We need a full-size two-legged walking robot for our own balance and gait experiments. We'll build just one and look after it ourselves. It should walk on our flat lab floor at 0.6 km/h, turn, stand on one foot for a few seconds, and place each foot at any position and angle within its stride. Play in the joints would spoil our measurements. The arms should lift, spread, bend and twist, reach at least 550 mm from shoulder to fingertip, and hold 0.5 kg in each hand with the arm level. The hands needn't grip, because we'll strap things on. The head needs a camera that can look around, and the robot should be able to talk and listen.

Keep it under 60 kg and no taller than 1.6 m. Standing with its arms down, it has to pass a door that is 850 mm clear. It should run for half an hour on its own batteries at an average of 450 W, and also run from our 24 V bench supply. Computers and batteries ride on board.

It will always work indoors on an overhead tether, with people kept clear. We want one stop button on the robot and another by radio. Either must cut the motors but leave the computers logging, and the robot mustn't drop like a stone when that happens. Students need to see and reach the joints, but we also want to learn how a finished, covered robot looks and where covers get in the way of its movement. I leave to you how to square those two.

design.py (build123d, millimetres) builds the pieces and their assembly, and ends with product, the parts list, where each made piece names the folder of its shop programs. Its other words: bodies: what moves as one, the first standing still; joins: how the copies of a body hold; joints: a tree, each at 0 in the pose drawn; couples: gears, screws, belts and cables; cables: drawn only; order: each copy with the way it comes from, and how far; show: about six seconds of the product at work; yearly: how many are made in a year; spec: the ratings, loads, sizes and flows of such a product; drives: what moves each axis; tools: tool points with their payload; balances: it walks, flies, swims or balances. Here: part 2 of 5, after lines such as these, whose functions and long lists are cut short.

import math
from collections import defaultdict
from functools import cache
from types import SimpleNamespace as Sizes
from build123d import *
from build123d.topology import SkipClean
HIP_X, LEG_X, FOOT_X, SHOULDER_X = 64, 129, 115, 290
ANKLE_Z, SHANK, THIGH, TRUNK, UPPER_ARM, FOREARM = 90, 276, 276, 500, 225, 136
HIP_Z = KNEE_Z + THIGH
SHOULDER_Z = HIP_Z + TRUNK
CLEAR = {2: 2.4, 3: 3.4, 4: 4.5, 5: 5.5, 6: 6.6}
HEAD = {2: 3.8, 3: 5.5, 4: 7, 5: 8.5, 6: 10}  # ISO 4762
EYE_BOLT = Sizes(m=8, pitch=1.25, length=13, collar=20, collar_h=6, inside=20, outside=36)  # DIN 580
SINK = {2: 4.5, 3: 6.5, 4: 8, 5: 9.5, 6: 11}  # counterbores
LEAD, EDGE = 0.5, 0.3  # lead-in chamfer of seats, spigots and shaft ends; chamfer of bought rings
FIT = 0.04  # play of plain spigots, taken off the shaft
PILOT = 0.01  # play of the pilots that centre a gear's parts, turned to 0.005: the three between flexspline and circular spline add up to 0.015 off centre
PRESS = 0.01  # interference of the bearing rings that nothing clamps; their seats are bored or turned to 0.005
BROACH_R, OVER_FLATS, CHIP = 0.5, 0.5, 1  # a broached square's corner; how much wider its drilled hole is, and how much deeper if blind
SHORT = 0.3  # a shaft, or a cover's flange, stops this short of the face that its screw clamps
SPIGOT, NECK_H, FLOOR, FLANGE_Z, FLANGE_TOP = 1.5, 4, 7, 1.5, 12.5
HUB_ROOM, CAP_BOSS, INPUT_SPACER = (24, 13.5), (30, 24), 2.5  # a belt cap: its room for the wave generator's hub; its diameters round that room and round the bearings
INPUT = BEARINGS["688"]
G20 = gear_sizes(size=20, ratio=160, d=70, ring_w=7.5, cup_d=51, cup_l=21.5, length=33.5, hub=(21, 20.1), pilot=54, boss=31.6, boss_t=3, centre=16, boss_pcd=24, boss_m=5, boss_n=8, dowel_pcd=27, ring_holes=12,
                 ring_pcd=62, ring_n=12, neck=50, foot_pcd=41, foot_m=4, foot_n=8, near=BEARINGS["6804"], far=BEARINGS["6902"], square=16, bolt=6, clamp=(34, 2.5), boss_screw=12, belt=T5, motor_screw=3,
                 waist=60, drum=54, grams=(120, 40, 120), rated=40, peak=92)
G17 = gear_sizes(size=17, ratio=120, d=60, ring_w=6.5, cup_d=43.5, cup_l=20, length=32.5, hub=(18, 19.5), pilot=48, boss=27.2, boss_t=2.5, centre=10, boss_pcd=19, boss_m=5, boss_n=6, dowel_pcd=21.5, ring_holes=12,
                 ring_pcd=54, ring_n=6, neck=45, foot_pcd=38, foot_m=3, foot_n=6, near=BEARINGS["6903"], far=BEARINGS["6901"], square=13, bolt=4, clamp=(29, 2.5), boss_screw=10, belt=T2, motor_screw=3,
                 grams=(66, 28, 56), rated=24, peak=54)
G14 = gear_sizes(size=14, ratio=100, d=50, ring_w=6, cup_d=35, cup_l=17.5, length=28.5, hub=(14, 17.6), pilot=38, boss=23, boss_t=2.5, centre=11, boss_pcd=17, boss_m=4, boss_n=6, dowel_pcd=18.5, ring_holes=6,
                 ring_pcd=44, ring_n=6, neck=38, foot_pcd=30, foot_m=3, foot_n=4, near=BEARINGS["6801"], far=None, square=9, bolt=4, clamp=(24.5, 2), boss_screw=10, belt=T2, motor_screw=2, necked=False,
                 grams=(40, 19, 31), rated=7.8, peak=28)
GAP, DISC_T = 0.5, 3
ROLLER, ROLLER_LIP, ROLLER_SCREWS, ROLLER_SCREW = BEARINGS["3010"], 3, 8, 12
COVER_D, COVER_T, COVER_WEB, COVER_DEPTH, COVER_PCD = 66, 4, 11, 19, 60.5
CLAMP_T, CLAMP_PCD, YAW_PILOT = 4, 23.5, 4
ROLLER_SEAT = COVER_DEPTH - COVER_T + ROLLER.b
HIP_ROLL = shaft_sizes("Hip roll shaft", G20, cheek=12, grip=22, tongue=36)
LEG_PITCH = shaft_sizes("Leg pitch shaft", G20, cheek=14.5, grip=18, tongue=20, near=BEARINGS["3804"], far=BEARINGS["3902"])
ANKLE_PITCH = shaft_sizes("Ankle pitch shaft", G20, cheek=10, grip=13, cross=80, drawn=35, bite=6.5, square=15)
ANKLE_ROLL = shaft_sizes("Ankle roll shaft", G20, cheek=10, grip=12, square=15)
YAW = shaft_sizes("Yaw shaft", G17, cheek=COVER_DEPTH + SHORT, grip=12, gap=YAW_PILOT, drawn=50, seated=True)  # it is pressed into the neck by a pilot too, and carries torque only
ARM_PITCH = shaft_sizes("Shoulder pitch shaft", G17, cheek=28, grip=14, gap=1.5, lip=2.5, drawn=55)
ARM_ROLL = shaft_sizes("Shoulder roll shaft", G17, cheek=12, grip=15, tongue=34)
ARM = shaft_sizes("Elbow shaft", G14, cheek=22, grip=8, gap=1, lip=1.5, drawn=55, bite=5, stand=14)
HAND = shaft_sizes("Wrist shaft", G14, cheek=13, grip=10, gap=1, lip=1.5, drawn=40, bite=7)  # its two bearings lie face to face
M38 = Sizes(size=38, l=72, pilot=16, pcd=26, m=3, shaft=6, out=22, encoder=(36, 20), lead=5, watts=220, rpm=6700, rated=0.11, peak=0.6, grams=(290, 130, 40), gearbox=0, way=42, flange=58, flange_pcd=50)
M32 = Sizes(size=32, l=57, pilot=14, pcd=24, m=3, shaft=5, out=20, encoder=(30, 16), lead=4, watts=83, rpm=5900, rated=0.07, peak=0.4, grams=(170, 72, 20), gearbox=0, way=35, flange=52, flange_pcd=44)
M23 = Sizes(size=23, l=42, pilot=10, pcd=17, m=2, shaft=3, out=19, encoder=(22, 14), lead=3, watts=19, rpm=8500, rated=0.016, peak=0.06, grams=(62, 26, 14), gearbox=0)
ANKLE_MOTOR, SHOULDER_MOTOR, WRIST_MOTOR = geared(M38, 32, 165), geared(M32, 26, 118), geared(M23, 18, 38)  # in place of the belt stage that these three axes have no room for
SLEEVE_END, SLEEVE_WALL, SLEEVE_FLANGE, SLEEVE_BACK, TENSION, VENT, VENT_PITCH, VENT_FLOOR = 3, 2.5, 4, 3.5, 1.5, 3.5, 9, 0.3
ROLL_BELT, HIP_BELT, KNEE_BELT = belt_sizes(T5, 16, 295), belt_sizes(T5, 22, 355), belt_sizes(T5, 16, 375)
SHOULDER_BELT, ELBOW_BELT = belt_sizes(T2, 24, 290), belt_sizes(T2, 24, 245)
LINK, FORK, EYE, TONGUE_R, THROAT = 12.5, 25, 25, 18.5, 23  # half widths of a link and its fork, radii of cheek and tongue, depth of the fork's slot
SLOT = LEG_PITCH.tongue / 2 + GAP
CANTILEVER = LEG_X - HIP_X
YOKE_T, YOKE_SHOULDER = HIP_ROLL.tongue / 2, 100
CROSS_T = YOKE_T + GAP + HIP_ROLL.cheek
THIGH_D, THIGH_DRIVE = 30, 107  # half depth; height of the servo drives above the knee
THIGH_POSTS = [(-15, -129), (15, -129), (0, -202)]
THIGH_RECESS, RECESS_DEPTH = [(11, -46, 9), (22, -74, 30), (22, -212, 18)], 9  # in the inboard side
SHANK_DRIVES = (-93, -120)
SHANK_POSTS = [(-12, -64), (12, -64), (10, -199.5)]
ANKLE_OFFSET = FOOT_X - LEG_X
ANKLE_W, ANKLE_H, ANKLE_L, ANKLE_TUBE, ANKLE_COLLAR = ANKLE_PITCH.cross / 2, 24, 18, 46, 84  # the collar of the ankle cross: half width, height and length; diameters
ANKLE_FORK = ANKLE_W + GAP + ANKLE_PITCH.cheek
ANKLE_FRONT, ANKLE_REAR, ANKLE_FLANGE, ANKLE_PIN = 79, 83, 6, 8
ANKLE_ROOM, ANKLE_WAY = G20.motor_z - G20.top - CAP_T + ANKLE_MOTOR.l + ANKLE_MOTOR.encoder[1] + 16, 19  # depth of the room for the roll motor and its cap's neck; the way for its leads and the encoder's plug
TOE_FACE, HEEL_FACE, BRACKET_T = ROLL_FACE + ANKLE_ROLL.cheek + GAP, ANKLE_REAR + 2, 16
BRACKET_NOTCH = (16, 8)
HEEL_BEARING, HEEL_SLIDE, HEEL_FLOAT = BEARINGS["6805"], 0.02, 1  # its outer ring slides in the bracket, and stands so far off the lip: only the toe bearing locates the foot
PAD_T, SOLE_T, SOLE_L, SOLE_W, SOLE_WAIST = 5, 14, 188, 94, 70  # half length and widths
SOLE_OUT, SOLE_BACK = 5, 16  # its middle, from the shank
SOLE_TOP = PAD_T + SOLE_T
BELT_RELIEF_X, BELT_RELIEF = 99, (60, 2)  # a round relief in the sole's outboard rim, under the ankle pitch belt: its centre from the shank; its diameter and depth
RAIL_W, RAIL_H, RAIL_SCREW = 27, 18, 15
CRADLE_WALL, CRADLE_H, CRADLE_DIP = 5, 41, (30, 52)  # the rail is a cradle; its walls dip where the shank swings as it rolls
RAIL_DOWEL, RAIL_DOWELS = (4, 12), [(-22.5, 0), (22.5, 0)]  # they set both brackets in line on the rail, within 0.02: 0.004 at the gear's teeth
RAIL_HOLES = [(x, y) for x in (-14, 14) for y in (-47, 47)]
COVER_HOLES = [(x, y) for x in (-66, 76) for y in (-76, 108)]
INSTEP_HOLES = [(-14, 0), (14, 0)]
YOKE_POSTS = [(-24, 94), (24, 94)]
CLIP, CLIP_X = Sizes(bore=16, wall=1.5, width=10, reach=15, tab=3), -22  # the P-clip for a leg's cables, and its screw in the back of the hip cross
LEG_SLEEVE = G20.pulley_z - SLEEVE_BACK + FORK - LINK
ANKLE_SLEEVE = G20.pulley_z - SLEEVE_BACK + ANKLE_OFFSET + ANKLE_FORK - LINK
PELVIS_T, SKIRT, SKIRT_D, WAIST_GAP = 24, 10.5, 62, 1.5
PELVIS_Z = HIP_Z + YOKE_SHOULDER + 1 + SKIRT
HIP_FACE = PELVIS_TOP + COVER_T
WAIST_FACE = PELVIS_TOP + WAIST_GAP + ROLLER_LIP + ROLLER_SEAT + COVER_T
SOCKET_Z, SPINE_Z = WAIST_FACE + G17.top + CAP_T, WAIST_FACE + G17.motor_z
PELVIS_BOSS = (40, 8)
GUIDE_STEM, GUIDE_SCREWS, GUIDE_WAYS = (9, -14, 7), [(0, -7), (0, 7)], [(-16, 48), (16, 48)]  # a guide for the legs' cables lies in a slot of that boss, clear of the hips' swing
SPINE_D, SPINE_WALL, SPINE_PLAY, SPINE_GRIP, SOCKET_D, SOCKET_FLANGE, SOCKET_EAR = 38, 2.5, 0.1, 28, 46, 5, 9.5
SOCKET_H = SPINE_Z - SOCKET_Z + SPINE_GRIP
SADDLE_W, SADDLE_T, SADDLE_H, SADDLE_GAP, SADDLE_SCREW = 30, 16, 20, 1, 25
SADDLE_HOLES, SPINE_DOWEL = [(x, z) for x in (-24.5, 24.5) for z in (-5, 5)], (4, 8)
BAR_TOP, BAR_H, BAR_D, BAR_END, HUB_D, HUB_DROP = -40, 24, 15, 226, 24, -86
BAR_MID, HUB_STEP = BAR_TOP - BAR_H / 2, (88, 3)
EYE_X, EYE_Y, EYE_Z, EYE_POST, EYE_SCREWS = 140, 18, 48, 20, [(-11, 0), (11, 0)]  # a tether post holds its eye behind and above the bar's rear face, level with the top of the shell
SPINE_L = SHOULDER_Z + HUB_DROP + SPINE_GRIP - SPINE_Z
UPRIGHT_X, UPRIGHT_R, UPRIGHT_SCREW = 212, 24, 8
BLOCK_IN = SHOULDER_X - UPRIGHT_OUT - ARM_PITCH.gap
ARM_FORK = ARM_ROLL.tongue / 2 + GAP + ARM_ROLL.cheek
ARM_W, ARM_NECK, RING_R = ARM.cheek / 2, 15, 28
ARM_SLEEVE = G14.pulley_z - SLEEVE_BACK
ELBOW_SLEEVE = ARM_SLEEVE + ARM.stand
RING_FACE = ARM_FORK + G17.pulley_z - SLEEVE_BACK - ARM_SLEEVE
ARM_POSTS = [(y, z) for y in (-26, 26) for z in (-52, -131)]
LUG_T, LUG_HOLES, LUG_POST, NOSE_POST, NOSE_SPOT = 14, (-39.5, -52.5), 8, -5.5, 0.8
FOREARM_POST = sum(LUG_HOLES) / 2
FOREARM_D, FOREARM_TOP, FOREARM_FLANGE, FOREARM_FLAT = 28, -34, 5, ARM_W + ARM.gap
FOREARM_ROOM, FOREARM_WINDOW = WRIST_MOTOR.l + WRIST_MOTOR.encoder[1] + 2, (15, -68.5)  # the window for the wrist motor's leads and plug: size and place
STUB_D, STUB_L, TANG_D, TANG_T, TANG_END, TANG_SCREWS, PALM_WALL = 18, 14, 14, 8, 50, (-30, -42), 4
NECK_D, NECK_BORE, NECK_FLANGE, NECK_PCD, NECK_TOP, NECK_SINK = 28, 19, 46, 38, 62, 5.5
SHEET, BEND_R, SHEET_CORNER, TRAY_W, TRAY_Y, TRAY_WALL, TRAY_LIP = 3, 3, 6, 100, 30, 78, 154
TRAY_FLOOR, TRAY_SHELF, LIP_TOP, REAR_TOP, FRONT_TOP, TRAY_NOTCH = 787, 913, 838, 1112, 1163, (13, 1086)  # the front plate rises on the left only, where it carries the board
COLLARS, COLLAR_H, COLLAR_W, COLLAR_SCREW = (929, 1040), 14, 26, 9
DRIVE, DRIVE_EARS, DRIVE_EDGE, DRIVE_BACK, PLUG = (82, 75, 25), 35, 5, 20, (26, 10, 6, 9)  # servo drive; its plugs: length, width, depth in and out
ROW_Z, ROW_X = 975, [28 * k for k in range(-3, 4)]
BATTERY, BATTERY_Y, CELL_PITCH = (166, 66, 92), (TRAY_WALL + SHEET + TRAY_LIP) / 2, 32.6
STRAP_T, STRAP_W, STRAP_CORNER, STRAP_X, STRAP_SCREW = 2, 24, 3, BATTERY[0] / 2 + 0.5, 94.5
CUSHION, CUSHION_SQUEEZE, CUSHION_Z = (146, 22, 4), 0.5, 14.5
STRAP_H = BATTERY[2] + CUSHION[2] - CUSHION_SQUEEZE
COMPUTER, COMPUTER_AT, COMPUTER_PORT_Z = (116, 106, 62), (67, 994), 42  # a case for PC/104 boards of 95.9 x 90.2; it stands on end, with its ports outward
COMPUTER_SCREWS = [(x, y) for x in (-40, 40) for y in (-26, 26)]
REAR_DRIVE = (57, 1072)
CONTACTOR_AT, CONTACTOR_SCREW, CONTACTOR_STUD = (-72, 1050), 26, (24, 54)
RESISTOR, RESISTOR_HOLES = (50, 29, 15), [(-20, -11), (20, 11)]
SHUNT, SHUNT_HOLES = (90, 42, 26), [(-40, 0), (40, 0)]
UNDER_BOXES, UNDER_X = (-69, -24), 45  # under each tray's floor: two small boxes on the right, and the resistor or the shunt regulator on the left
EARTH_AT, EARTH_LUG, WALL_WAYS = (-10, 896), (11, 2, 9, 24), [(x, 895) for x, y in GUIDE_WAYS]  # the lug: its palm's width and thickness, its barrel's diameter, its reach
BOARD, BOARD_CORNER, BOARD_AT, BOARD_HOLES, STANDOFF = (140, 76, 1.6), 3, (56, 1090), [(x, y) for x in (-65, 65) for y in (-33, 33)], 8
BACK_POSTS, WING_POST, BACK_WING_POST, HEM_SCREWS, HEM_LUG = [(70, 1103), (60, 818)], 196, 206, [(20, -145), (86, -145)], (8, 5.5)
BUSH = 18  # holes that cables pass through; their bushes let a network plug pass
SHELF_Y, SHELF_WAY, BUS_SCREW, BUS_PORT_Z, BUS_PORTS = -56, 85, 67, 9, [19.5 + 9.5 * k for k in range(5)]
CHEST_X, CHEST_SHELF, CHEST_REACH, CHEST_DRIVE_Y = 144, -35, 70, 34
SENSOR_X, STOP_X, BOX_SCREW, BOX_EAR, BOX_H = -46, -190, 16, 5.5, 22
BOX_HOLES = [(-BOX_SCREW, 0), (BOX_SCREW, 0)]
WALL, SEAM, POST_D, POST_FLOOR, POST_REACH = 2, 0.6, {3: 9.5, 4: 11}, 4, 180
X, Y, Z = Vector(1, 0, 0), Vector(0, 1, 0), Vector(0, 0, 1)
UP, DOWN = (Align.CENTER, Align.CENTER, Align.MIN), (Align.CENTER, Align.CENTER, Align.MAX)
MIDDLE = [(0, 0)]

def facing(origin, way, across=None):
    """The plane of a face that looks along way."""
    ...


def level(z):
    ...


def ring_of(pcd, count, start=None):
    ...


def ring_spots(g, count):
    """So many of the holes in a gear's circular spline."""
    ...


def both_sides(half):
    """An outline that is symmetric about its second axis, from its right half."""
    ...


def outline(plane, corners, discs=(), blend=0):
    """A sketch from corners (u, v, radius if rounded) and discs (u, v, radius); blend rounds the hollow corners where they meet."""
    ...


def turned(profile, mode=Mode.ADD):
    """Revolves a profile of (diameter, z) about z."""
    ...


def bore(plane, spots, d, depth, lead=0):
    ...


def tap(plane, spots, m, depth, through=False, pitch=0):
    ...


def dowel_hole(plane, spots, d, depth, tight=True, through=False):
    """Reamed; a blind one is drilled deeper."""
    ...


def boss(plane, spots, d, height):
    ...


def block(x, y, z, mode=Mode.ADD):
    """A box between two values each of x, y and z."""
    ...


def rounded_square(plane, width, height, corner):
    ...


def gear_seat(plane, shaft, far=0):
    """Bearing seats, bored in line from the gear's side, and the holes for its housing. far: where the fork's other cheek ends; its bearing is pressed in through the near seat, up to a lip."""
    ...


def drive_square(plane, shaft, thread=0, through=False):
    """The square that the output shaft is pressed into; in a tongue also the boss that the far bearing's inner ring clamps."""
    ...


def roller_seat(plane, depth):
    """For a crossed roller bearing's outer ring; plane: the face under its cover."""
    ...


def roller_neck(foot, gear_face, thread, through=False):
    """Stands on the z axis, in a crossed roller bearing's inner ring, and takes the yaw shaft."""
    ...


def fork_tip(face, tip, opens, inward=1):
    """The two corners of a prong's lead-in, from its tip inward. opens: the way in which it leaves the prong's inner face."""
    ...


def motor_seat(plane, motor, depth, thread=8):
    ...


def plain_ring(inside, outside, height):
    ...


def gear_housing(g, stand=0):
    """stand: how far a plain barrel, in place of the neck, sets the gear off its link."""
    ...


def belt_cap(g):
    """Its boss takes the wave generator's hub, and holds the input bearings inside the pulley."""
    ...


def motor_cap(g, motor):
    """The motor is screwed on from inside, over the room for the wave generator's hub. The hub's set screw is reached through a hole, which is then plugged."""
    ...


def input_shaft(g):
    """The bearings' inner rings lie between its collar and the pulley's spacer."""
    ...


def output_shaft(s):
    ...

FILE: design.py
def clamp_ring(g):
    """Lies under the flexspline's screws. It bears on the boss only, and is relieved over the diaphragm."""
    (d, t), hole = g.clamp, g.centre + 0.1
    with BuildPart() as ring:
        turned([(hole, 0), (g.boss, 0), (d, 0.5), (d, t), (hole, t)])
        bore(level(t), ring_of(g.boss_pcd, g.boss_n), CLEAR[g.boss_m], t)
    return ring.part


def spacer_length(s):
    """In a fork, the spacer is faced to suit, so that both bearings lie on their lips."""
    return s.gap + (s.lip if s.pair else s.cheek - SPIGOT - s.near.b)


def pair_gap(s):
    return s.cheek - s.lip - SPIGOT - 2 * s.near.b


def inner_spacer(s):
    return plain_ring(s.gear.near.d + 0.1, s.gear.near.shoulder, spacer_length(s))


def pair_spacer(s):
    return plain_ring(s.gear.near.d + 0.1, s.gear.near.shoulder, pair_gap(s))


def outer_spacer(s):
    return plain_ring(s.gear.near.lip - 0.5, s.gear.near.D - 0.1, pair_gap(s))


def end_disc(g):
    with BuildPart() as disc:
        turned([(CLEAR[g.bolt], 0), (g.far.shoulder, 0), (g.far.shoulder, DISC_T - LEAD), (g.far.shoulder - 2 * LEAD, DISC_T), (CLEAR[g.bolt], DISC_T)])
    return disc.part


def gear_nose(s, d):
    """Holds the output bearings of a unit that hangs by its motor end."""
    turned([(0, 0), (d, 0), (d, 1 - s.cheek), (d - 2, -s.cheek), (0, -s.cheek)])
    gear_seat(Plane.XY, s)


def sleeve_vents(length):
    return range(10, int(length) - 10, VENT_PITCH)


def vents(d, inside, heights):
    """Cooling slots across both sides of a sleeve: at each, only two bridges are left of the wall."""
    for z in heights:
        with BuildSketch(level(z)) as bridges:
            Circle(d / 2)
            Circle(inside / 2, mode=Mode.SUBTRACT)
            Rectangle(2 * d, 2 * VENT_FLOOR * d, mode=Mode.INTERSECT)
        with SkipClean():
            extrude(rounded_square(level(z), 2 * d, 2 * d, 1), VENT, mode=Mode.SUBTRACT, clean=False)
            extrude(bridges.sketch, VENT, clean=False)


def motor_sleeve(motor, length):
    """The motor hangs in it by its face. Slots in the flange let it slide along x, which tensions the belt."""
    d = motor.size + 2 * SLEEVE_WALL
    with BuildPart() as sleeve:
        turned([(motor.size + 0.4 + 2 * LEAD, 0), (motor.flange, 0), (motor.flange, SLEEVE_FLANGE), (d, SLEEVE_FLANGE), (d, length - 1), (d - 2, length), (motor.pilot, length),
                (motor.pilot, length - SLEEVE_END), (motor.size + 0.4, length - SLEEVE_END), (motor.size + 0.4, LEAD)])
        bore(level(length), ring_of(motor.pcd, 3), CLEAR[motor.m], SLEEVE_END)
        with BuildSketch():
            with Locations(*ring_of(motor.flange_pcd, 4)):
                SlotCenterToCenter(2 * TENSION, CLEAR[3])
        extrude(amount=SLEEVE_FLANGE, mode=Mode.SUBTRACT)
        vents(d, motor.size + 0.4, sleeve_vents(length))
    return sleeve.part


def make_gear_housing_20():
    return gear_housing(G20)


def make_gear_housing_17():
    return gear_housing(G17)


def make_gear_housing_14():
    return gear_housing(G14)


def make_elbow_housing():
    return gear_housing(G14, ARM.stand)


def make_belt_cap_20():
    return belt_cap(G20)


def make_belt_cap_17():
    return belt_cap(G17)


def make_belt_cap_14():
    return belt_cap(G14)


def make_motor_cap_20():
    return motor_cap(G20, M38)


def make_motor_cap_17():
    return motor_cap(G17, M32)


def make_motor_cap_14():
    return motor_cap(G14, M23)


def make_input_shaft_20():
    return input_shaft(G20)


def make_input_shaft_17():
    return input_shaft(G17)


def make_input_shaft_14():
    return input_shaft(G14)


def make_hip_roll_shaft():
    return output_shaft(HIP_ROLL)


def make_leg_pitch_shaft():
    return output_shaft(LEG_PITCH)


def make_ankle_pitch_shaft():
    return output_shaft(ANKLE_PITCH)


def make_ankle_roll_shaft():
    return output_shaft(ANKLE_ROLL)


def make_yaw_shaft():
    return output_shaft(YAW)


def make_shoulder_pitch_shaft():
    return output_shaft(ARM_PITCH)


def make_shoulder_roll_shaft():
    return output_shaft(ARM_ROLL)


def make_elbow_shaft():
    return output_shaft(ARM)


def make_wrist_shaft():
    return output_shaft(HAND)


def make_clamp_ring_20():
    return clamp_ring(G20)


def make_clamp_ring_17():
    return clamp_ring(G17)


def make_clamp_ring_14():
    return clamp_ring(G14)


def make_shaft_spacer_20x4():
    return inner_spacer(HIP_ROLL)


def make_shaft_spacer_20x3_5():
    return inner_spacer(LEG_PITCH)


def make_shaft_spacer_20x2():
    return inner_spacer(ANKLE_PITCH)


def make_shaft_spacer_17x4():
    return inner_spacer(ARM_PITCH)


def make_shaft_spacer_12x2_5():
    return inner_spacer(ARM)


def make_shaft_spacer_17x10():
    return pair_spacer(ARM_PITCH)


def make_shaft_spacer_12x9():
    return pair_spacer(ARM)


def make_shaft_spacer_8x2_5():
    return plain_ring(INPUT.d + 0.1, INPUT.shoulder, INPUT_SPACER)


def make_bearing_spacer_17():
    return outer_spacer(ARM_PITCH)


def make_bearing_spacer_14():
    return outer_spacer(ARM)


def make_end_disc_20():
    return end_disc(G20)


def make_end_disc_17():
    return end_disc(G17)


def make_ankle_nose():
    with BuildPart() as nose:
        gear_nose(ANKLE_ROLL, 62)
    return nose.part


def make_wrist_nose():
    with BuildPart() as nose:
        gear_nose(HAND, G14.neck)
        for side in (1, -1):  # for the shell's lower posts
            flank = facing((side * G14.neck / 2, 0, NOSE_POST), side * X)
            tap(flank, MIDDLE, 3, NOSE_SPOT + 5)
            bore(flank, MIDDLE, POST_D[3] + 0.5, NOSE_SPOT)
    return nose.part


def make_waist_nose():
    """Holds the waist's crossed roller bearing; it is slimmer where it passes the hips' covers. z = 0 is the face under its own."""
    height = ROLLER_SEAT + ROLLER_LIP
    with BuildPart() as nose:
        turned([(0, 0), (COVER_D, 0), (COVER_D, -14), (G17.d, -17), (G17.d, -height), (0, -height)])
        roller_seat(Plane.XY, height)
    return nose.part


def make_bearing_cover():
    """Carries a gear's housing, and clamps a crossed roller bearing's outer ring: its flange stops short of the case, so that its screws press on the ring."""
    plug, hole = ROLLER.D - PILOT, G17.near.D
    with BuildPart() as cover:
        turned([(hole + 2 * LEAD, 0), (COVER_D, 0), (COVER_D, SHORT - COVER_T), (plug, SHORT - COVER_T), (plug, LEAD - COVER_DEPTH), (plug - 2 * LEAD, -COVER_DEPTH), (ROLLER.lip, -COVER_DEPTH),
                (ROLLER.lip, -COVER_WEB), (hole, -COVER_WEB), (hole, -LEAD)])
        bore(Plane.XY, ring_of(COVER_PCD, ROLLER_SCREWS), CLEAR[3], COVER_T)
        tap(Plane.XY, ring_of(G17.foot_pcd, G17.foot_n), G17.foot_m, COVER_WEB, through=True)
    return cover.part


def make_bearing_clamp():
    with BuildPart() as clamp:
        Cylinder(ROLLER.shoulder / 2, CLAMP_T, align=UP)
        bore(level(CLAMP_T), MIDDLE, YAW.near.d + 0.5, CLAMP_T)
        bore(level(CLAMP_T), ring_of(CLAMP_PCD, ROLLER_SCREWS), CLEAR[3], CLAMP_T)
    return clamp.part


def make_leg_motor_sleeve():
    return motor_sleeve(M38, LEG_SLEEVE)


def make_ankle_motor_sleeve():
    return motor_sleeve(M38, ANKLE_SLEEVE)


def make_arm_motor_sleeve():
    return motor_sleeve(M32, ARM_SLEEVE)


def make_elbow_motor_sleeve():
    return motor_sleeve(M32, ELBOW_SLEEVE)


# ================================================================ Legs
def make_pelvis():
    """The origin is the middle of its underside."""
    r = COVER_D / 2
    with BuildPart() as pelvis:
        extrude(outline(Plane.XY, both_sides([(HIP_X, -21), (HIP_X, 21)]), [(HIP_X, 0, r), (-HIP_X, 0, r), (0, 0, 25)], 9), PELVIS_T)
        for side in (1, -1):
            extrude(outline(level(8), [(side * (HIP_X + 20), -18), (side * (HIP_X + 46), -5, 4), (side * (HIP_X + 46), 5, 4), (side * (HIP_X + 20), 18)], [(side * HIP_X, 0, r)], 9), 8)  # lugs for the assembly stand
            bore(level(16), [(side * (HIP_X + 39.5), 0)], CLEAR[6], 8)
            boss(level(-SKIRT), [(side * HIP_X, 0)], SKIRT_D, SKIRT)
            roller_seat(facing((side * HIP_X, 0, PELVIS_T), Z), PELVIS_T + SKIRT)
        boss(level(-PELVIS_BOSS[1]), MIDDLE, *PELVIS_BOSS)
        half, front, corner = GUIDE_STEM
        extrude(outline(Plane.XY, both_sides([(half + 0.3, front - 0.3, corner), (half + 0.3, PELVIS_BOSS[0])])), -PELVIS_BOSS[1], mode=Mode.SUBTRACT)
        tap(facing((0, 0, 0), -Z), GUIDE_SCREWS, 4, 9)
        roller_neck(PELVIS_T, WAIST_FACE - PELVIS_Z, 10)
    return pelvis.part


def make_cable_guide():
    """Holds the legs' cables on the pelvis, between their loops for the waist and for the hip."""
    (x, y), rim = GUIDE_WAYS[1], BUSH / 2 + 5
    with BuildPart() as guide:
        extrude(outline(Plane.XY, both_sides([GUIDE_STEM, (GUIDE_STEM[0], y - rim - 6, 6), (x + rim, y - rim, 8), (x + rim, y + rim, 12)])), SHEET)
        bore(level(SHEET), GUIDE_SCREWS, CLEAR[4], SHEET)
        bore(level(SHEET), GUIDE_WAYS, BUSH, SHEET)
    return guide.part


def make_hip_yoke():
    """The origin is on the hip roll axis."""
    with BuildPart() as yoke:
        extrude(outline(Plane.XZ, both_sides([(15, 10), (15, 44, 8), (30, 62, 12), (29, YOKE_SHOULDER, 4)]), [(0, 0, 22)], 6), YOKE_T, both=True)
        motor_seat(facing((0, -YOKE_T, ROLL_BELT.centres), -Y), M38, 2 * YOKE_T)
        tap(facing((0, -YOKE_T, 0), -Y), YOKE_POSTS, 4, 10)
        drive_square(facing((0, -YOKE_T, 0), -Y), HIP_ROLL)
        roller_neck(YOKE_SHOULDER, HIP_FACE - HIP_Z, 16, through=True)
    return yoke.part


def make_left_hip_cross():
    """The cantilever: one fork about the yoke, a second about the thigh. The origin is where the two axes cross."""
    near, far, top = CANTILEVER - FORK, CANTILEVER + FORK, THROAT + 8
    with BuildPart() as cross:
        extrude(outline(Plane.XZ, [(-31, -17, 2), (near - 1.5, -17, 5.5), (near - 1.5, -EYE), *fork_tip(CANTILEVER - SLOT, -EYE, -1), (CANTILEVER - SLOT, THROAT, 5.5), (CANTILEVER + SLOT, THROAT, 5.5),
                                   *fork_tip(CANTILEVER + SLOT, -EYE, 1)[::-1], (far, -EYE), (far, top, 5), (near, top, 5), (near, 17, 5.5), (-31, 17, 2)], [(0, 0, EYE)], 5.5), CROSS_T, both=True)
        with BuildSketch(Plane.YZ.offset(near)):
            Rectangle(4 * FORK, 4 * FORK)
            add(outline(Plane.XY, both_sides([(EYE, 0), (CROSS_T, 16), (CROSS_T, top + 1)]), [(0, 0, EYE)], 9), mode=Mode.SUBTRACT)
        extrude(amount=2 * FORK, mode=Mode.SUBTRACT)
        extrude(outline(facing((0, 0, 0), -Z, Y), both_sides([*fork_tip(YOKE_T + GAP, -32, 1), (YOKE_T + GAP, near, 6.5)])), 40, both=True, mode=Mode.SUBTRACT)
        gear_seat(facing((0, -CROSS_T, 0), -Y), HIP_ROLL, 2 * CROSS_T)
        gear_seat(facing((far, 0, 0), X), LEG_PITCH, 2 * FORK + 4)
        tap(facing((CLIP_X, CROSS_T, 0), Y), MIDDLE, 4, HIP_ROLL.cheek, through=True)
    return cross.part


def make_right_hip_cross():
    return mirror(make_left_hip_cross(), Plane.YZ)


def tongue_and_web():
    """The upper part of a leg link's front outline, on its right side."""
    return [(LEG_PITCH.tongue / 2, TONGUE_R + 1), (LEG_PITCH.tongue / 2, -35, 12), (LINK, -42, 12)]


def make_thigh():
    """The origin is on the hip pitch axis; +x is outboard."""
    with BuildPart() as thigh:
        extrude(outline(Plane.YZ, both_sides([(17, 0), (17, -32, 30), (THIGH_D, -68, 40), (THIGH_D, -218, 60), (EYE, -THIGH)]), [(0, 0, TONGUE_R), (0, -THIGH, EYE)], 12), FORK, both=True)
        extrude(outline(Plane.XZ, both_sides([*tongue_and_web(), (LINK, -216, 30), (FORK, -245, 12), (FORK, -THIGH - EYE - 1), *fork_tip(SLOT, -THIGH - EYE - 1, 1), (SLOT, THROAT - THIGH, 5.5)])), 45, both=True, mode=Mode.INTERSECT)
        drive_square(facing((LEG_PITCH.tongue / 2, 0, 0), X), LEG_PITCH)
        for z in (-HIP_BELT.centres, KNEE_BELT.centres - THIGH):
            motor_seat(facing((LINK, 0, z), X), M38, 2 * LINK)
        extrude(outline(Plane.YZ.offset(RECESS_DEPTH - LINK), both_sides(THIGH_RECESS)), -FORK, mode=Mode.SUBTRACT)
        tap(facing((LINK, 0, 0), X), THIGH_POSTS, 4, 2 * LINK, through=True)
        gear_seat(facing((FORK, 0, -THIGH), X), LEG_PITCH, 2 * FORK)
        for side in (1, -1):
            tap(facing((0, side * THIGH_D, THIGH_DRIVE - THIGH), side * Y), [(0, -DRIVE_EARS), (0, DRIVE_EARS)], 3, 6)
    return thigh.part


def make_shank():
    """The origin is on the knee axis; +x is outboard."""
    arch, foot, inner = 52 - SHANK, -SHANK - EYE - 1, ANKLE_W + GAP
    web = tongue_and_web()
    with BuildPart() as shank:
        extrude(outline(Plane.YZ, both_sides([(17, 0), (17, -34, 30), (39, -105, 130), (39, -162, 50), (17, -196, 20), (17, -SHANK)]), [(0, 0, TONGUE_R), (0, -SHANK, EYE)], 12), 70, both=True)
        extrude(outline(Plane.XZ, [*web, (LINK, arch + 12, 6.5), (ANKLE_OFFSET + ANKLE_FORK, arch + 12, 16), (ANKLE_OFFSET + ANKLE_FORK, foot), *fork_tip(ANKLE_OFFSET + inner, foot, 1), (ANKLE_OFFSET + inner, arch, 9),
                                   (ANKLE_OFFSET - inner, arch, 9), *fork_tip(ANKLE_OFFSET - inner, foot, -1)[::-1], (ANKLE_OFFSET - ANKLE_FORK, foot), (ANKLE_OFFSET - ANKLE_FORK, arch + 12, 22), (-LINK, arch + 12, 6.5),
                                   *both_sides(web)[3:]]), 45, both=True, mode=Mode.INTERSECT)
        drive_square(facing((LEG_PITCH.tongue / 2, 0, 0), X), LEG_PITCH)
        motor_seat(facing((LINK, 0, KNEE_BELT.centres - SHANK), X), M38, 2 * LINK)
        bore(facing((LINK, 0, 0), X), [(0, sum(SHANK_DRIVES) / 2)], 26, 2 * LINK)  # cable way
        bore(facing((LINK, 0, 0), X), [(y, z) for y in (-DRIVE_BACK, DRIVE_BACK) for z in SHANK_DRIVES], CLEAR[4], 2 * LINK)
        tap(facing((LINK, 0, 0), X), SHANK_POSTS, 4, 2 * LINK, through=True)
        gear_seat(facing((ANKLE_OFFSET + ANKLE_FORK, 0, -SHANK), X), ANKLE_PITCH, 2 * ANKLE_FORK)
        for side in (1, -1):  # for a cable clip
            tap(facing((0, side * 17, arch + 6), side * Y), MIDDLE, 4, 8)
    return shank.part


# Two of the ankle roll's twelve ring screws lie in line with the pitch axis, out of a key's reach: they hold only the cap, and their heads stand in holes of the flange
CAP_ONLY = ring_of(G20.ring_pcd, 2, 0)
ANKLE_SCREWS = [(x, y) for x, y in ring_spots(G20, G20.ring_n) if abs(y) > 1]


def make_ankle_cross():
    """Lies along the foot, centred on the roll motor inside it, whose heat it takes: +z is forward, +x outboard."""
    tail, flange, room = HEEL_BEARING, ANKLE_FRONT - ANKLE_FLANGE, ANKLE_MOTOR.size + 0.1
    end, floor = -HEEL_FACE - tail.b - 1, ANKLE_FRONT - ANKLE_ROOM
    with BuildPart() as cross:
        turned([(room + 2 * LEAD, ANKLE_FRONT), (G20.d, ANKLE_FRONT), (G20.d, flange), (ANKLE_TUBE, flange), (ANKLE_TUBE, ANKLE_L), (ANKLE_COLLAR, ANKLE_L), (ANKLE_COLLAR, -ANKLE_L),
                (ANKLE_TUBE, -ANKLE_L), (ANKLE_TUBE, floor - 2), (ANKLE_TUBE - 8, -ANKLE_REAR), (tail.shoulder, -ANKLE_REAR), (tail.shoulder, -HEEL_FACE),
                (tail.d + PRESS, -HEEL_FACE), (tail.d + PRESS, end + LEAD), (tail.d - 2 * LEAD, end), (ANKLE_WAY, end), (ANKLE_WAY, floor), (room, floor), (room, ANKLE_FRONT - LEAD)])
        for side in (1, -1):
            block((side * ANKLE_W, side * 50), (-50, 50), (-ANKLE_L, ANKLE_L), Mode.SUBTRACT)
            block((-50, 50), (side * ANKLE_H, side * 50), (-ANKLE_L, ANKLE_L), Mode.SUBTRACT)
        drive_square(facing((ANKLE_W, 0, 0), X), ANKLE_PITCH, 10, through=True)
        boss(facing((-ANKLE_W, 0, 0), -X), MIDDLE, G20.far.shoulder, GAP)
        bore(facing((-ANKLE_W - GAP, 0, 0), -X), MIDDLE, G20.far.d, ANKLE_PIN, LEAD)
        tap(facing((-ANKLE_W - GAP + ANKLE_PIN, 0, 0), -X), MIDDLE, G20.bolt, 16, through=True)
        bore(level(ANKLE_FRONT), ANKLE_SCREWS, CLEAR[3], ANKLE_FLANGE)
        bore(level(ANKLE_FRONT), CAP_ONLY, HEAD[3] + 0.3, ANKLE_FLANGE)
        bore(level(ANKLE_L), [(x, y) for x, y in ANKLE_SCREWS if abs(y) < ANKLE_H], SINK[3], 2 * ANKLE_L)  # ways for the flange screws and their key
        tap(facing((0, ANKLE_H, 0), Y), INSTEP_HOLES, 3, 5.5)
    return cross.part


def make_ankle_pin():
    """The inboard journal of the ankle pitch axis; z = 0 is the face that clamps the bearing."""
    b, length = G20.far, G20.far.b + ANKLE_PIN - SHORT
    with BuildPart() as pin:
        turned([(CLEAR[6], -length), (b.d - 2 * LEAD, -length), (b.d - 0.02, LEAD - length), (b.d - 0.02, 0), (b.shoulder, 0), (b.shoulder, DISC_T - LEAD), (b.shoulder - 2 * LEAD, DISC_T), (CLEAR[6], DISC_T)])
    return pin.part


def foot_bracket(r):
    """The origin is on the roll axis, in the face that looks toward the ankle; the bracket lies along -z."""
    base = SOLE_TOP - ANKLE_Z
    notch = [(BRACKET_NOTCH[0] / 2, base + BRACKET_NOTCH[1], 3.5), (BRACKET_NOTCH[0] / 2, base)]
    extrude(outline(Plane.XY, both_sides([*notch, (RAIL_W + 1, base), (RAIL_W + 1, base + RAIL_H, 40), (r, 0)]), [(0, 0, r)]), -BRACKET_T)
    back = facing((0, 0, -BRACKET_T), -Z)
    spots = [(side * RAIL_SCREW, -base - RAIL_H / 2) for side in (1, -1)]
    bore(back, spots, CLEAR[6], BRACKET_T)
    bore(back, spots, SINK[6], 6)
    dowel_hole(Plane.XY, [(x, base + RAIL_H / 2) for x, y in RAIL_DOWELS], RAIL_DOWEL[0], RAIL_DOWEL[1] / 2 + 0.5, tight=False)


def make_toe_bracket():
    with BuildPart() as bracket:
        foot_bracket(23)
        drive_square(Plane.XY, ANKLE_ROLL)
        bore(Plane.XY, MIDDLE, CLEAR[6], BRACKET_T)
    return bracket.part


def make_heel_bracket():
    with BuildPart() as bracket:
        foot_bracket(24)
        bore(Plane.XY, MIDDLE, HEEL_BEARING.lip, BRACKET_T)
        bore(Plane.XY, MIDDLE, HEEL_BEARING.D + HEEL_SLIDE, HEEL_BEARING.b + HEEL_FLOAT, LEAD)
    return bracket.part

def make_foot_rail():
    """The origin is under the ankle, in the face that lies on the sole."""
    inner, (flat, dip) = RAIL_W - CRADLE_WALL, CRADLE_DIP
    with BuildPart() as rail:
        extrude(outline(Plane.YZ, [(-TOE_FACE, 0), (HEEL_FACE, 0), (HEEL_FACE, CRADLE_H), (dip, CRADLE_H, 6), (flat, RAIL_H, 12), (-flat, RAIL_H, 12), (-dip, CRADLE_H, 6), (-TOE_FACE, CRADLE_H)]), RAIL_W, both=True)
        block((-inner, inner), (-TOE_FACE, HEEL_FACE), (RAIL_H, CRADLE_H), Mode.SUBTRACT)
        extrude(outline(level(RAIL_H), both_sides([(inner, 20 - TOE_FACE, 9), (inner, HEEL_FACE - 20, 9)])), 4 - RAIL_H, mode=Mode.SUBTRACT)
        bore(level(4), RAIL_HOLES, CLEAR[6], 4)
        for y, way in ((-TOE_FACE, -Y), (HEEL_FACE, Y)):
            tap(facing((0, y, RAIL_H / 2), way), [(-RAIL_SCREW, 0), (RAIL_SCREW, 0)], 6, 15)
            dowel_hole(facing((0, y, RAIL_H / 2), way), RAIL_DOWELS, RAIL_DOWEL[0], RAIL_DOWEL[1] / 2)
    return rail.part


def sole_outline(z, inset=0):
    """A round toe and a round heel, with a waist between them."""
    r, centre = SOLE_W - inset, SOLE_L - SOLE_W
    hollow = (centre ** 2 - SOLE_W ** 2 + SOLE_WAIST ** 2) / (2 * (SOLE_W - SOLE_WAIST))
    lean = math.atan2(centre, SOLE_WAIST + hollow)
    x, y = r * math.cos(lean), centre - r * math.sin(lean)
    with BuildSketch(level(z)) as sketch:
        with BuildLine():
            for side in (1, -1):
                ThreePointArc((side * x, side * y), (0, side * (centre + r)), (-side * x, side * y))
                ThreePointArc((side * x, -side * y), (side * (SOLE_WAIST - inset), 0), (side * x, side * y))
        make_face()
    return sketch.sketch


def make_left_sole():
    """The origin is the middle of its underside."""
    from_shank = lambda spots: [(x - SOLE_OUT, y - SOLE_BACK) for x, y in spots]
    with BuildPart() as sole:
        extrude(sole_outline(0), SOLE_T)
        for side in (1, -1):  # pockets, covered by the pad
            for corners in (both_sides([(63, 74), (63, 150), (28, 176)]), [(8, 4), (60, 4), (68, 40), (76, 66), (8, 66)], [(-43, 4), (-62, 4), (-68, 40), (-76, 66), (-43, 66)]):
                extrude(outline(Plane.XY, [(x, side * y, 8.2) for x, y in corners]), SOLE_T - 4, mode=Mode.SUBTRACT)
        extrude(outline(Plane.XY, [(-37, -52, 9), (0, -52, 9), (0, 20, 9), (-37, 20, 9)]), SOLE_T - 4, mode=Mode.SUBTRACT)
        bore(level(SOLE_T), from_shank([(BELT_RELIEF_X, 0)]), *BELT_RELIEF)
        tap(level(SOLE_T), from_shank((x + ANKLE_OFFSET, y) for x, y in RAIL_HOLES), 6, SOLE_T, through=True)
        tap(level(SOLE_T), from_shank(COVER_HOLES), 4, SOLE_T, through=True)
    return sole.part


def make_right_sole():
    return mirror(make_left_sole(), Plane.YZ)


def make_sole_pad():
    with BuildPart() as pad:
        extrude(sole_outline(0, 1), PAD_T)
    return pad.part


# ================================================================ Trunk
# The middle of each saddle, on the spine's axis; it looks toward the saddle, and the dowel lies opposite
SOCKET_SADDLE, HUB_SADDLE = facing((0, 0, SOCKET_H - SADDLE_H / 2), X), facing((0, 0, HUB_DROP + SADDLE_H / 2), Y)
SADDLES = [Pos(0, 0, SOCKET_Z) * SOCKET_SADDLE.location, Pos(0, 0, SHOULDER_Z) * HUB_SADDLE.location]


def behind(saddle, d):
    return facing(saddle.origin - saddle.z_dir * d / 2, -saddle.z_dir)


def saddle_seat(saddle, d, thread, through=False):
    """The threads in the face of a socket's split, and the dowel's hole in its wall."""
    tap(saddle.offset(-SADDLE_GAP / 2), SADDLE_HOLES, 4, thread, through)
    dowel_hole(behind(saddle, d), MIDDLE, SPINE_DOWEL[0], d / 2, through=True)


def make_spine_socket():
    """Stands on the waist unit's cap, under the same screws, and is centred by its neck."""
    room, r = SPINE_D + SPINE_PLAY, G17.d / 2
    with BuildPart() as socket:
        extrude(outline(Plane.XY, both_sides([(SOCKET_EAR, -r - 1), (SOCKET_EAR, r + 1)]), [(0, 0, SOCKET_D / 2)], 4.2), SOCKET_H)
        boss(Plane.XY, MIDDLE, G17.d, SOCKET_FLANGE)
        turned([(room + 2 * LEAD, 0), (G17.d, 0), (G17.d, SOCKET_H), (room + 2 * LEAD, SOCKET_H), (room, SOCKET_H - LEAD), (room, LEAD)], Mode.INTERSECT)
        block((-SADDLE_GAP / 2, G17.d), (-G17.d, G17.d), (SOCKET_H - SADDLE_H - SADDLE_GAP, SOCKET_H), Mode.SUBTRACT)
        bore(level(SOCKET_FLANGE), ring_of(G17.ring_pcd, G17.ring_n, 0), CLEAR[3], SOCKET_FLANGE)
        saddle_seat(SOCKET_SADDLE, SOCKET_D, SOCKET_EAR, through=True)
    return socket.part


def make_spine_saddle():
    """The spine runs along y, and the screws come from +z."""
    with BuildPart() as saddle:
        extrude(outline(Plane.XZ, both_sides([(SADDLE_W, -SOCKET_D), (SADDLE_W, SADDLE_T, 2)]), [(0, 0, SOCKET_D / 2)], 5.5), SADDLE_H / 2, both=True)
        split(bisect_by=level(SADDLE_GAP / 2), keep=Keep.TOP)
        bore(facing((0, SADDLE_H / 2, 0), Y), MIDDLE, SPINE_D, SADDLE_H)
        bore(level(SADDLE_T), SADDLE_HOLES, CLEAR[4], SADDLE_T)
    return saddle.part


SPINE_WAYS = [facing(side * SPINE_D / 2 * X + z * Z, side * X) for side, z in ((-1, 92), (1, 149))]  # for the waist motor's cables and the camera's, with their plugs


def make_spine():
    with BuildPart() as spine:
        Cylinder(SPINE_D / 2, SPINE_L, align=UP)
        bore(level(SPINE_L), MIDDLE, SPINE_D - 2 * SPINE_WALL, SPINE_L)
        for saddle in SADDLES:
            dowel_hole(behind(Plane(Pos(0, 0, -SPINE_Z) * saddle), SPINE_D), MIDDLE, SPINE_DOWEL[0], SPINE_D / 2, tight=False, through=True)
        for way in SPINE_WAYS:
            bore(way, MIDDLE, BUSH, SPINE_D / 2)
    return spine.part


def make_spine_collar():
    with BuildPart() as collar:
        extrude(rounded_square(Plane.XY, 2 * COLLAR_W, 2 * TRAY_Y, 8), COLLAR_H / 2, both=True)
        bore(level(COLLAR_H / 2), MIDDLE, SPINE_D + SPINE_PLAY, COLLAR_H, LEAD)
        tap(facing((COLLAR_W, 0, 0), X), MIDDLE, 5, 9, through=True)
        for side in (1, -1):
            tap(facing((0, side * TRAY_Y, 0), side * Y), [(-COLLAR_SCREW, 0), (COLLAR_SCREW, 0)], 4, 9)
    return collar.part


def make_shoulder_bar():
    """The origin is on the spine, level with the shoulders."""
    under = BAR_TOP - BAR_H
    with BuildPart() as bar:
        extrude(outline(Plane.XZ, both_sides([(BAR_END, BAR_TOP), (BAR_END, under), (HUB_STEP[0], under), (HUB_STEP[0], under - HUB_STEP[1]), (62, under - HUB_STEP[1], 20), (25, HUB_DROP)])), HUB_D, both=True)
        extrude(outline(Plane.XY, both_sides([(22, -HUB_D, 10), (52, -BAR_D, 20), (BAR_END, -BAR_D), (BAR_END, BAR_D), (52, BAR_D, 20), (22, HUB_D, 10)])), HUB_DROP, mode=Mode.INTERSECT)
        bore(facing((0, 0, HUB_DROP), -Z), MIDDLE, SPINE_D + SPINE_PLAY, SPINE_GRIP, LEAD)
        extrude(outline(level(HUB_DROP), both_sides([(SADDLE_W + 9, -SADDLE_GAP / 2, 8.5), (SADDLE_W + 9, HUB_D + 1)])), SADDLE_H + SADDLE_GAP, mode=Mode.SUBTRACT)  # room for the saddle
        bore(level(BAR_TOP), MIDDLE, NECK_BORE, BAR_H)
        tap(level(BAR_TOP), ring_of(NECK_PCD, 4), 3, 8)
        tap(facing((STOP_X, BAR_D, BAR_MID), Y), BOX_HOLES, 3, 9)
        saddle_seat(HUB_SADDLE, 2 * HUB_D, SADDLE_SCREW - SADDLE_T + 1)
        for side in (1, -1):
            tap(facing((side * BAR_END, 0, BAR_MID), side * X), [(-UPRIGHT_SCREW, 0), (UPRIGHT_SCREW, 0)], 5, 13)
            tap(facing((side * CHEST_X, -BAR_D, BAR_MID), -Y), [(-DRIVE_EARS, 0), (DRIVE_EARS, 0)], 3, 8)
            tap(level(BAR_TOP), [(side * SENSOR_X + ear, 0) for ear in (-BOX_SCREW, BOX_SCREW)], 3, 9)
            tap(facing((side * EYE_X, BAR_D, BAR_MID), Y), EYE_SCREWS, 6, 15)
        bore(facing((WING_POST, BAR_D, BAR_MID), Y), MIDDLE, CLEAR[4], 2 * BAR_D)
        tap(facing((BACK_WING_POST, BAR_D, BAR_MID), Y), MIDDLE, 3, 9)
    return bar.part


def make_tether_post():
    """The origin is in the face that lies on the shoulder bar, between its screws. Its upper part stands back, clear of the shoulder's motor."""
    half, depth = EYE_POST / 2, EYE_Y + EYE_POST / 2
    with BuildPart() as post:
        extrude(outline(Plane.XZ, both_sides([(2 * half, -BAR_H / 2, 3), (2 * half, BAR_H / 2, 3), (half, BAR_H / 2 + half, 7), (half, EYE_Z)])), -depth)
        block((-EYE_POST, EYE_POST), (0, EYE_Y - half), (BAR_H / 2 + half + 4, EYE_Z), Mode.SUBTRACT)
        for d, length in ((CLEAR[6], depth), (SINK[6], 6)):
            bore(facing((0, depth, 0), Y), EYE_SCREWS, d, length)
        tap(level(EYE_Z), [(0, EYE_Y)], EYE_BOLT.m, EYE_BOLT.length + 2, pitch=EYE_BOLT.pitch)
    return post.part


def make_shoulder_upright():
    """The origin is on the pitch axis, in the gear's face; +x is outboard."""
    seat, under = BAR_END - UPRIGHT_X, BAR_TOP - BAR_H
    with BuildPart() as upright:
        extrude(outline(Plane.YZ.offset(seat - 4), both_sides([(BAR_D + 4, 0), (BAR_D + 4, under, 2)]), [(0, 0, UPRIGHT_R)], 6), ARM_PITCH.cheek - seat + 4)
        boss(facing((0, 0, 0), X), MIDDLE, 2 * UPRIGHT_R, seat - 4)
        extrude(outline(Plane.YZ.offset(seat), both_sides([(BAR_D + FIT, under - 1), (BAR_D + FIT, BAR_TOP + 6, 5.5)])), -4, mode=Mode.SUBTRACT)  # takes the bar's end
        gear_seat(facing((0, 0, 0), -X), ARM_PITCH)
        for d, depth in ((CLEAR[5], ARM_PITCH.cheek - seat), (SINK[5], 5)):
            bore(facing((ARM_PITCH.cheek, 0, BAR_MID), X), [(-UPRIGHT_SCREW, 0), (UPRIGHT_SCREW, 0)], d, depth)
    return upright.part


def round_corners(sheet, radius=SHEET_CORNER):
    """The four free corners of a folded strip."""
    fillet(sheet.edges().filter_by(GeomType.LINE).sort_by(SortBy.LENGTH)[:4], radius)


def tray(height, plate_holes, wall_holes, floor_threads, side):
    """Battery holder, shelf and upright plate from one sheet. The origin is on the spine, level with the holder's underside. side."""
    t, r, lip, shelf, top = SHEET, BEND_R, LIP_TOP - TRAY_FLOOR, TRAY_SHELF - TRAY_FLOOR, height - TRAY_FLOOR
    plate, front = facing((0, -TRAY_Y - t, -TRAY_FLOOR), -Y), facing((0, -TRAY_LIP - t, -TRAY_FLOOR), -Y)
    with BuildPart() as sheet:
        extrude(outline(Plane.YZ, [(-TRAY_LIP - t, lip), (-TRAY_LIP - t, 0, r + t), (-TRAY_WALL, 0, r + t), (-TRAY_WALL, shelf, r), (-TRAY_Y, shelf, r + t), (-TRAY_Y, top), (-TRAY_Y - t, top),
                                   (-TRAY_Y - t, shelf + t, r), (-TRAY_WALL - t, shelf + t, r + t), (-TRAY_WALL - t, t, r), (-TRAY_LIP, t, r), (-TRAY_LIP, lip)]), TRAY_W, both=True)
        round_corners(sheet)
        if side > 0:  # the chest shell is screwed on from below, the back shell from behind
            (x, z), c = TRAY_NOTCH, SHEET_CORNER
            extrude(outline(plate, [(-TRAY_W - c, z - 2 * c), (-TRAY_W, z - 2 * c), (-TRAY_W, z, c), (x, z, c), (x, height, c), (x + 2 * c, height), (x + 2 * c, height + c), (-TRAY_W - c, height + c)]), -t, mode=Mode.SUBTRACT)
            tap(level(t), HEM_SCREWS, 3, t, through=True)
        else:
            for face, (x, z) in zip((plate, front), BACK_POSTS):
                tap(face, [(-x, z)], 3, t, through=True)
        tap(level(t), [(x, -BATTERY_Y) for x in (-STRAP_SCREW, STRAP_SCREW)], 4, t, through=True)
        under = [*((x + ear, 0) for x in UNDER_BOXES for ear in (-BOX_SCREW, BOX_SCREW)), *((UNDER_X + x, y) for x, y in floor_threads)]
        tap(level(t), [(side * x, -BATTERY_Y - y) for x, y in under], 3, t, through=True)
        bore(facing((0, -TRAY_WALL - t, -TRAY_FLOOR), -Y), *wall_holes, t)
        bore(level(shelf + t), [(x, SHELF_Y) for x in (-SHELF_WAY, SHELF_WAY)], BUSH, t)  # cable ways
        tap(level(shelf + t), [(x, SHELF_Y) for x in (-BUS_SCREW, BUS_SCREW)], 3, t, through=True)
        bore(plate, [(x, z) for x in (-COLLAR_SCREW, COLLAR_SCREW) for z in COLLARS], CLEAR[4], t)
        for d, spots in plate_holes:
            bore(plate, spots, d, t)
    return sheet.part


ROW_HOLES = [(x, ROW_Z + z) for x in ROW_X for z in (-DRIVE_BACK, DRIVE_BACK)]
CONTACTOR_HOLES = [(CONTACTOR_AT[0], CONTACTOR_AT[1] + z) for z in (-CONTACTOR_SCREW, CONTACTOR_SCREW)]
STANDOFF_HOLES = [(BOARD_AT[0] + x, BOARD_AT[1] + z) for z, x in BOARD_HOLES]
COMPUTER_HOLES = [(side * COMPUTER_AT[0] + x, COMPUTER_AT[1] + z) for side in (1, -1) for z, x in COMPUTER_SCREWS]
REAR_DRIVE_HOLES = [(side * REAR_DRIVE[0] + x, REAR_DRIVE[1]) for side in (1, -1) for x in (-DRIVE_BACK, DRIVE_BACK)]


def make_front_tray():
    return tray(FRONT_TOP, [(CLEAR[4], ROW_HOLES), (3, CONTACTOR_HOLES + STANDOFF_HOLES)], ([EARTH_AT], 5), RESISTOR_HOLES, 1)


def make_rear_tray():
    return tray(REAR_TOP, [(CLEAR[4], COMPUTER_HOLES + REAR_DRIVE_HOLES)], (WALL_WAYS, BUSH), SHUNT_HOLES, -1)


def make_battery_strap():
    """Holds a pack down on its cushion, and by its ends. It lies along y; the origin is under the pack's middle."""
    t, inner, outer = STRAP_T, STRAP_X, STRAP_X + STRAP_T
    with BuildPart() as strap:
        extrude(outline(Plane.YZ, both_sides([(inner, STRAP_H, t), (inner, 0, 2 * t), (TRAY_W, 0), (TRAY_W, t), (outer, t, t), (outer, STRAP_H + t, 2 * t)])), STRAP_W / 2, both=True)
        round_corners(strap, STRAP_CORNER)
        bore(level(t), [(0, -STRAP_SCREW), (0, STRAP_SCREW)], CLEAR[4], t)
    return strap.part


def make_battery_cushion():
    with BuildPart() as cushion:
        extrude(rounded_square(Plane.XY, *CUSHION[:2], 3), CUSHION[2])
    return cushion.part


def make_chest_bracket():
    """The origin is in the face that lies on the shoulder bar, between its screws."""
    t, r, shelf = SHEET, BEND_R, CHEST_SHELF - BAR_MID
    ears = [(-DRIVE_EARS, 0), (DRIVE_EARS, 0)]
    with BuildPart() as bracket:
        extrude(outline(Plane.YZ, [(0, -30), (0, shelf, r + t), (-CHEST_REACH, shelf), (-CHEST_REACH, shelf - t), (-t, shelf - t, r), (-t, -30)]), DRIVE[0] / 2 + 2, both=True)
        round_corners(bracket)
        bore(facing((0, -t, 0), -Y), ears, CLEAR[3], t)
        tap(facing((0, BAR_D - CHEST_DRIVE_Y - DRIVE_EDGE, shelf), Z), ears, 3, t, through=True)
    return bracket.part


def make_power_board():
    with BuildPart() as board:
        extrude(rounded_square(Plane.XY, *BOARD[:2], BOARD_CORNER), BOARD[2])
        bore(level(BOARD[2]), BOARD_HOLES, 3.2, BOARD[2])
    return board.part


# ================================================================ Arms
def make_left_shoulder_block():
    """The origin is where the pitch and roll axes cross."""
    with BuildPart() as shoulder:
        extrude(outline(Plane.XZ, [(-BLOCK_IN, -18), (0, -18), (9, 0), (9, 34, 2), (-9, 34, 2), (-9, 18), (-BLOCK_IN, 18)], [(0, 0, 18)], 5.5), ARM_ROLL.tongue / 2, both=True)
        drive_square(facing((0, -ARM_ROLL.tongue / 2, 0), -Y), ARM_ROLL)
        drive_square(facing((-BLOCK_IN, 0, 0), -X), ARM_PITCH, 10)
    return shoulder.part


def make_right_shoulder_block():
    return mirror(make_left_shoulder_block(), Plane.YZ)


def make_left_upper_arm():
    """A fork with a ring in each prong for the roll motor. The origin is on the roll axis."""
    ring, motor, inner = -SHOULDER_BELT.centres, ELBOW_BELT.centres - UPPER_ARM, ARM_ROLL.tongue / 2 + GAP
    with BuildPart() as arm:
        extrude(outline(Plane.XZ, both_sides([(ARM_NECK, 0), (ARM_NECK, ring), (ARM_W, ring), (ARM_W, -UPPER_ARM - 22)]), [(0, 0, 24), (0, ring, RING_R)], 5.5), RING_FACE, both=True)
        extrude(outline(Plane.YZ, both_sides([*fork_tip(inner, 25, 1, -1)[::-1], (ARM_FORK, 25), (ARM_FORK, -36, 20), (RING_FACE, -60, 20), (RING_FACE, -124, 30), (27, -146, 30), (27, -180, 40), (20, -UPPER_ARM)])
                        + [(-inner, -36, 20), (-22, -60, 20), (-22, -118, 5.5), (22, -118, 5.5), (22, -60, 20), (inner, -36, 20)], [(0, -UPPER_ARM, 20)]), 30, both=True, mode=Mode.INTERSECT)
        gear_seat(facing((0, -ARM_FORK, 0), -Y, Z), ARM_ROLL, 2 * ARM_FORK)
        bore(facing((0, -RING_FACE, ring), -Y), MIDDLE, M32.way, 2 * RING_FACE)
        tap(facing((0, -RING_FACE, ring), -Y), ring_of(M32.flange_pcd, 4), 3, 12, through=True)
        motor_seat(facing((ARM_W, 0, motor), X), M32, 2 * ARM_W)
        gear_seat(facing((ARM_W, 0, -UPPER_ARM), X), ARM)
        tap(facing((ARM_NECK, 0, 0), X), ARM_POSTS, 4, 2 * ARM_NECK, through=True)
    return arm.part


def make_right_upper_arm():
    return mirror(make_left_upper_arm(), Plane.YZ)


def make_elbow_lug():
    """The origin is on the elbow axis, in the face that looks outboard."""
    with BuildPart() as lug:
        extrude(outline(Plane.YZ, both_sides([(12, 0), (12, FOREARM_ROOM - FOREARM, 5)]), [(0, 0, 16)], 8), -LUG_T)
        drive_square(facing((0, 0, 0), X), ARM, LUG_T - ARM.grip - CHIP, through=True)
        for d, depth in ((CLEAR[5], LUG_T), (SINK[5], 5)):
            bore(facing((-LUG_T, 0, 0), -X), [(0, -z) for z in LUG_HOLES], d, depth)
        tap(facing((-LUG_T, LUG_POST, FOREARM_POST), -X), MIDDLE, 3, 7)  # for the shell
    return lug.part


def make_forearm():
    """Centred on the wrist motor inside it. The origin is on the elbow axis."""
    room, floor, flange = WRIST_MOTOR.size + 0.1, FOREARM_ROOM - FOREARM, FOREARM_FLANGE - FOREARM
    with BuildPart() as forearm:
        turned([(0, FOREARM_TOP), (FOREARM_D - 2, FOREARM_TOP), (FOREARM_D, FOREARM_TOP - 1), (FOREARM_D, flange), (58, flange), (58, -FOREARM), (room + 2 * LEAD, -FOREARM), (room, LEAD - FOREARM), (room, floor), (0, floor)])
        for side in (1, -1):
            block((side * FOREARM_FLAT, side * 20), (-20, 20), (floor, FOREARM_TOP), Mode.SUBTRACT)
        tap(facing((FOREARM_FLAT, 0, 0), X), [(0, z) for z in LUG_HOLES], 5, 2 * FOREARM_FLAT, through=True)
        tap(facing((FOREARM_FLAT, 0, 0), X), [(0, FOREARM_POST)], 3, 7)
        extrude(rounded_square(facing((0, 0, FOREARM_WINDOW[1]), X), FOREARM_WINDOW[0], FOREARM_WINDOW[0], 3.5), FOREARM_D, both=True, mode=Mode.SUBTRACT)
        bore(level(flange), ring_spots(G14, G14.ring_n), CLEAR[3], FOREARM_FLANGE)
    return forearm.part


def make_wrist_stub():
    """Takes the wrist's shaft and its draw bolt; the hand is screwed to its tang. The origin is the middle of its upper end."""
    with BuildPart() as stub:
        turned([(0, 0), (STUB_D - 2 * LEAD, 0), (STUB_D, -LEAD), (STUB_D, -STUB_L), (TANG_D, -STUB_L), (TANG_D, 1 - TANG_END), (TANG_D - 2, -TANG_END), (0, -TANG_END)])
        for side in (1, -1):
            block((side * TANG_T / 2, side * STUB_D), (-STUB_D, STUB_D), (-TANG_END, -STUB_L), Mode.SUBTRACT)
        drive_square(Plane.XY, HAND, 9)
        tap(facing((TANG_T / 2, 0, 0), X), [(0, z) for z in TANG_SCREWS], 4, TANG_T, through=True)
    return stub.part
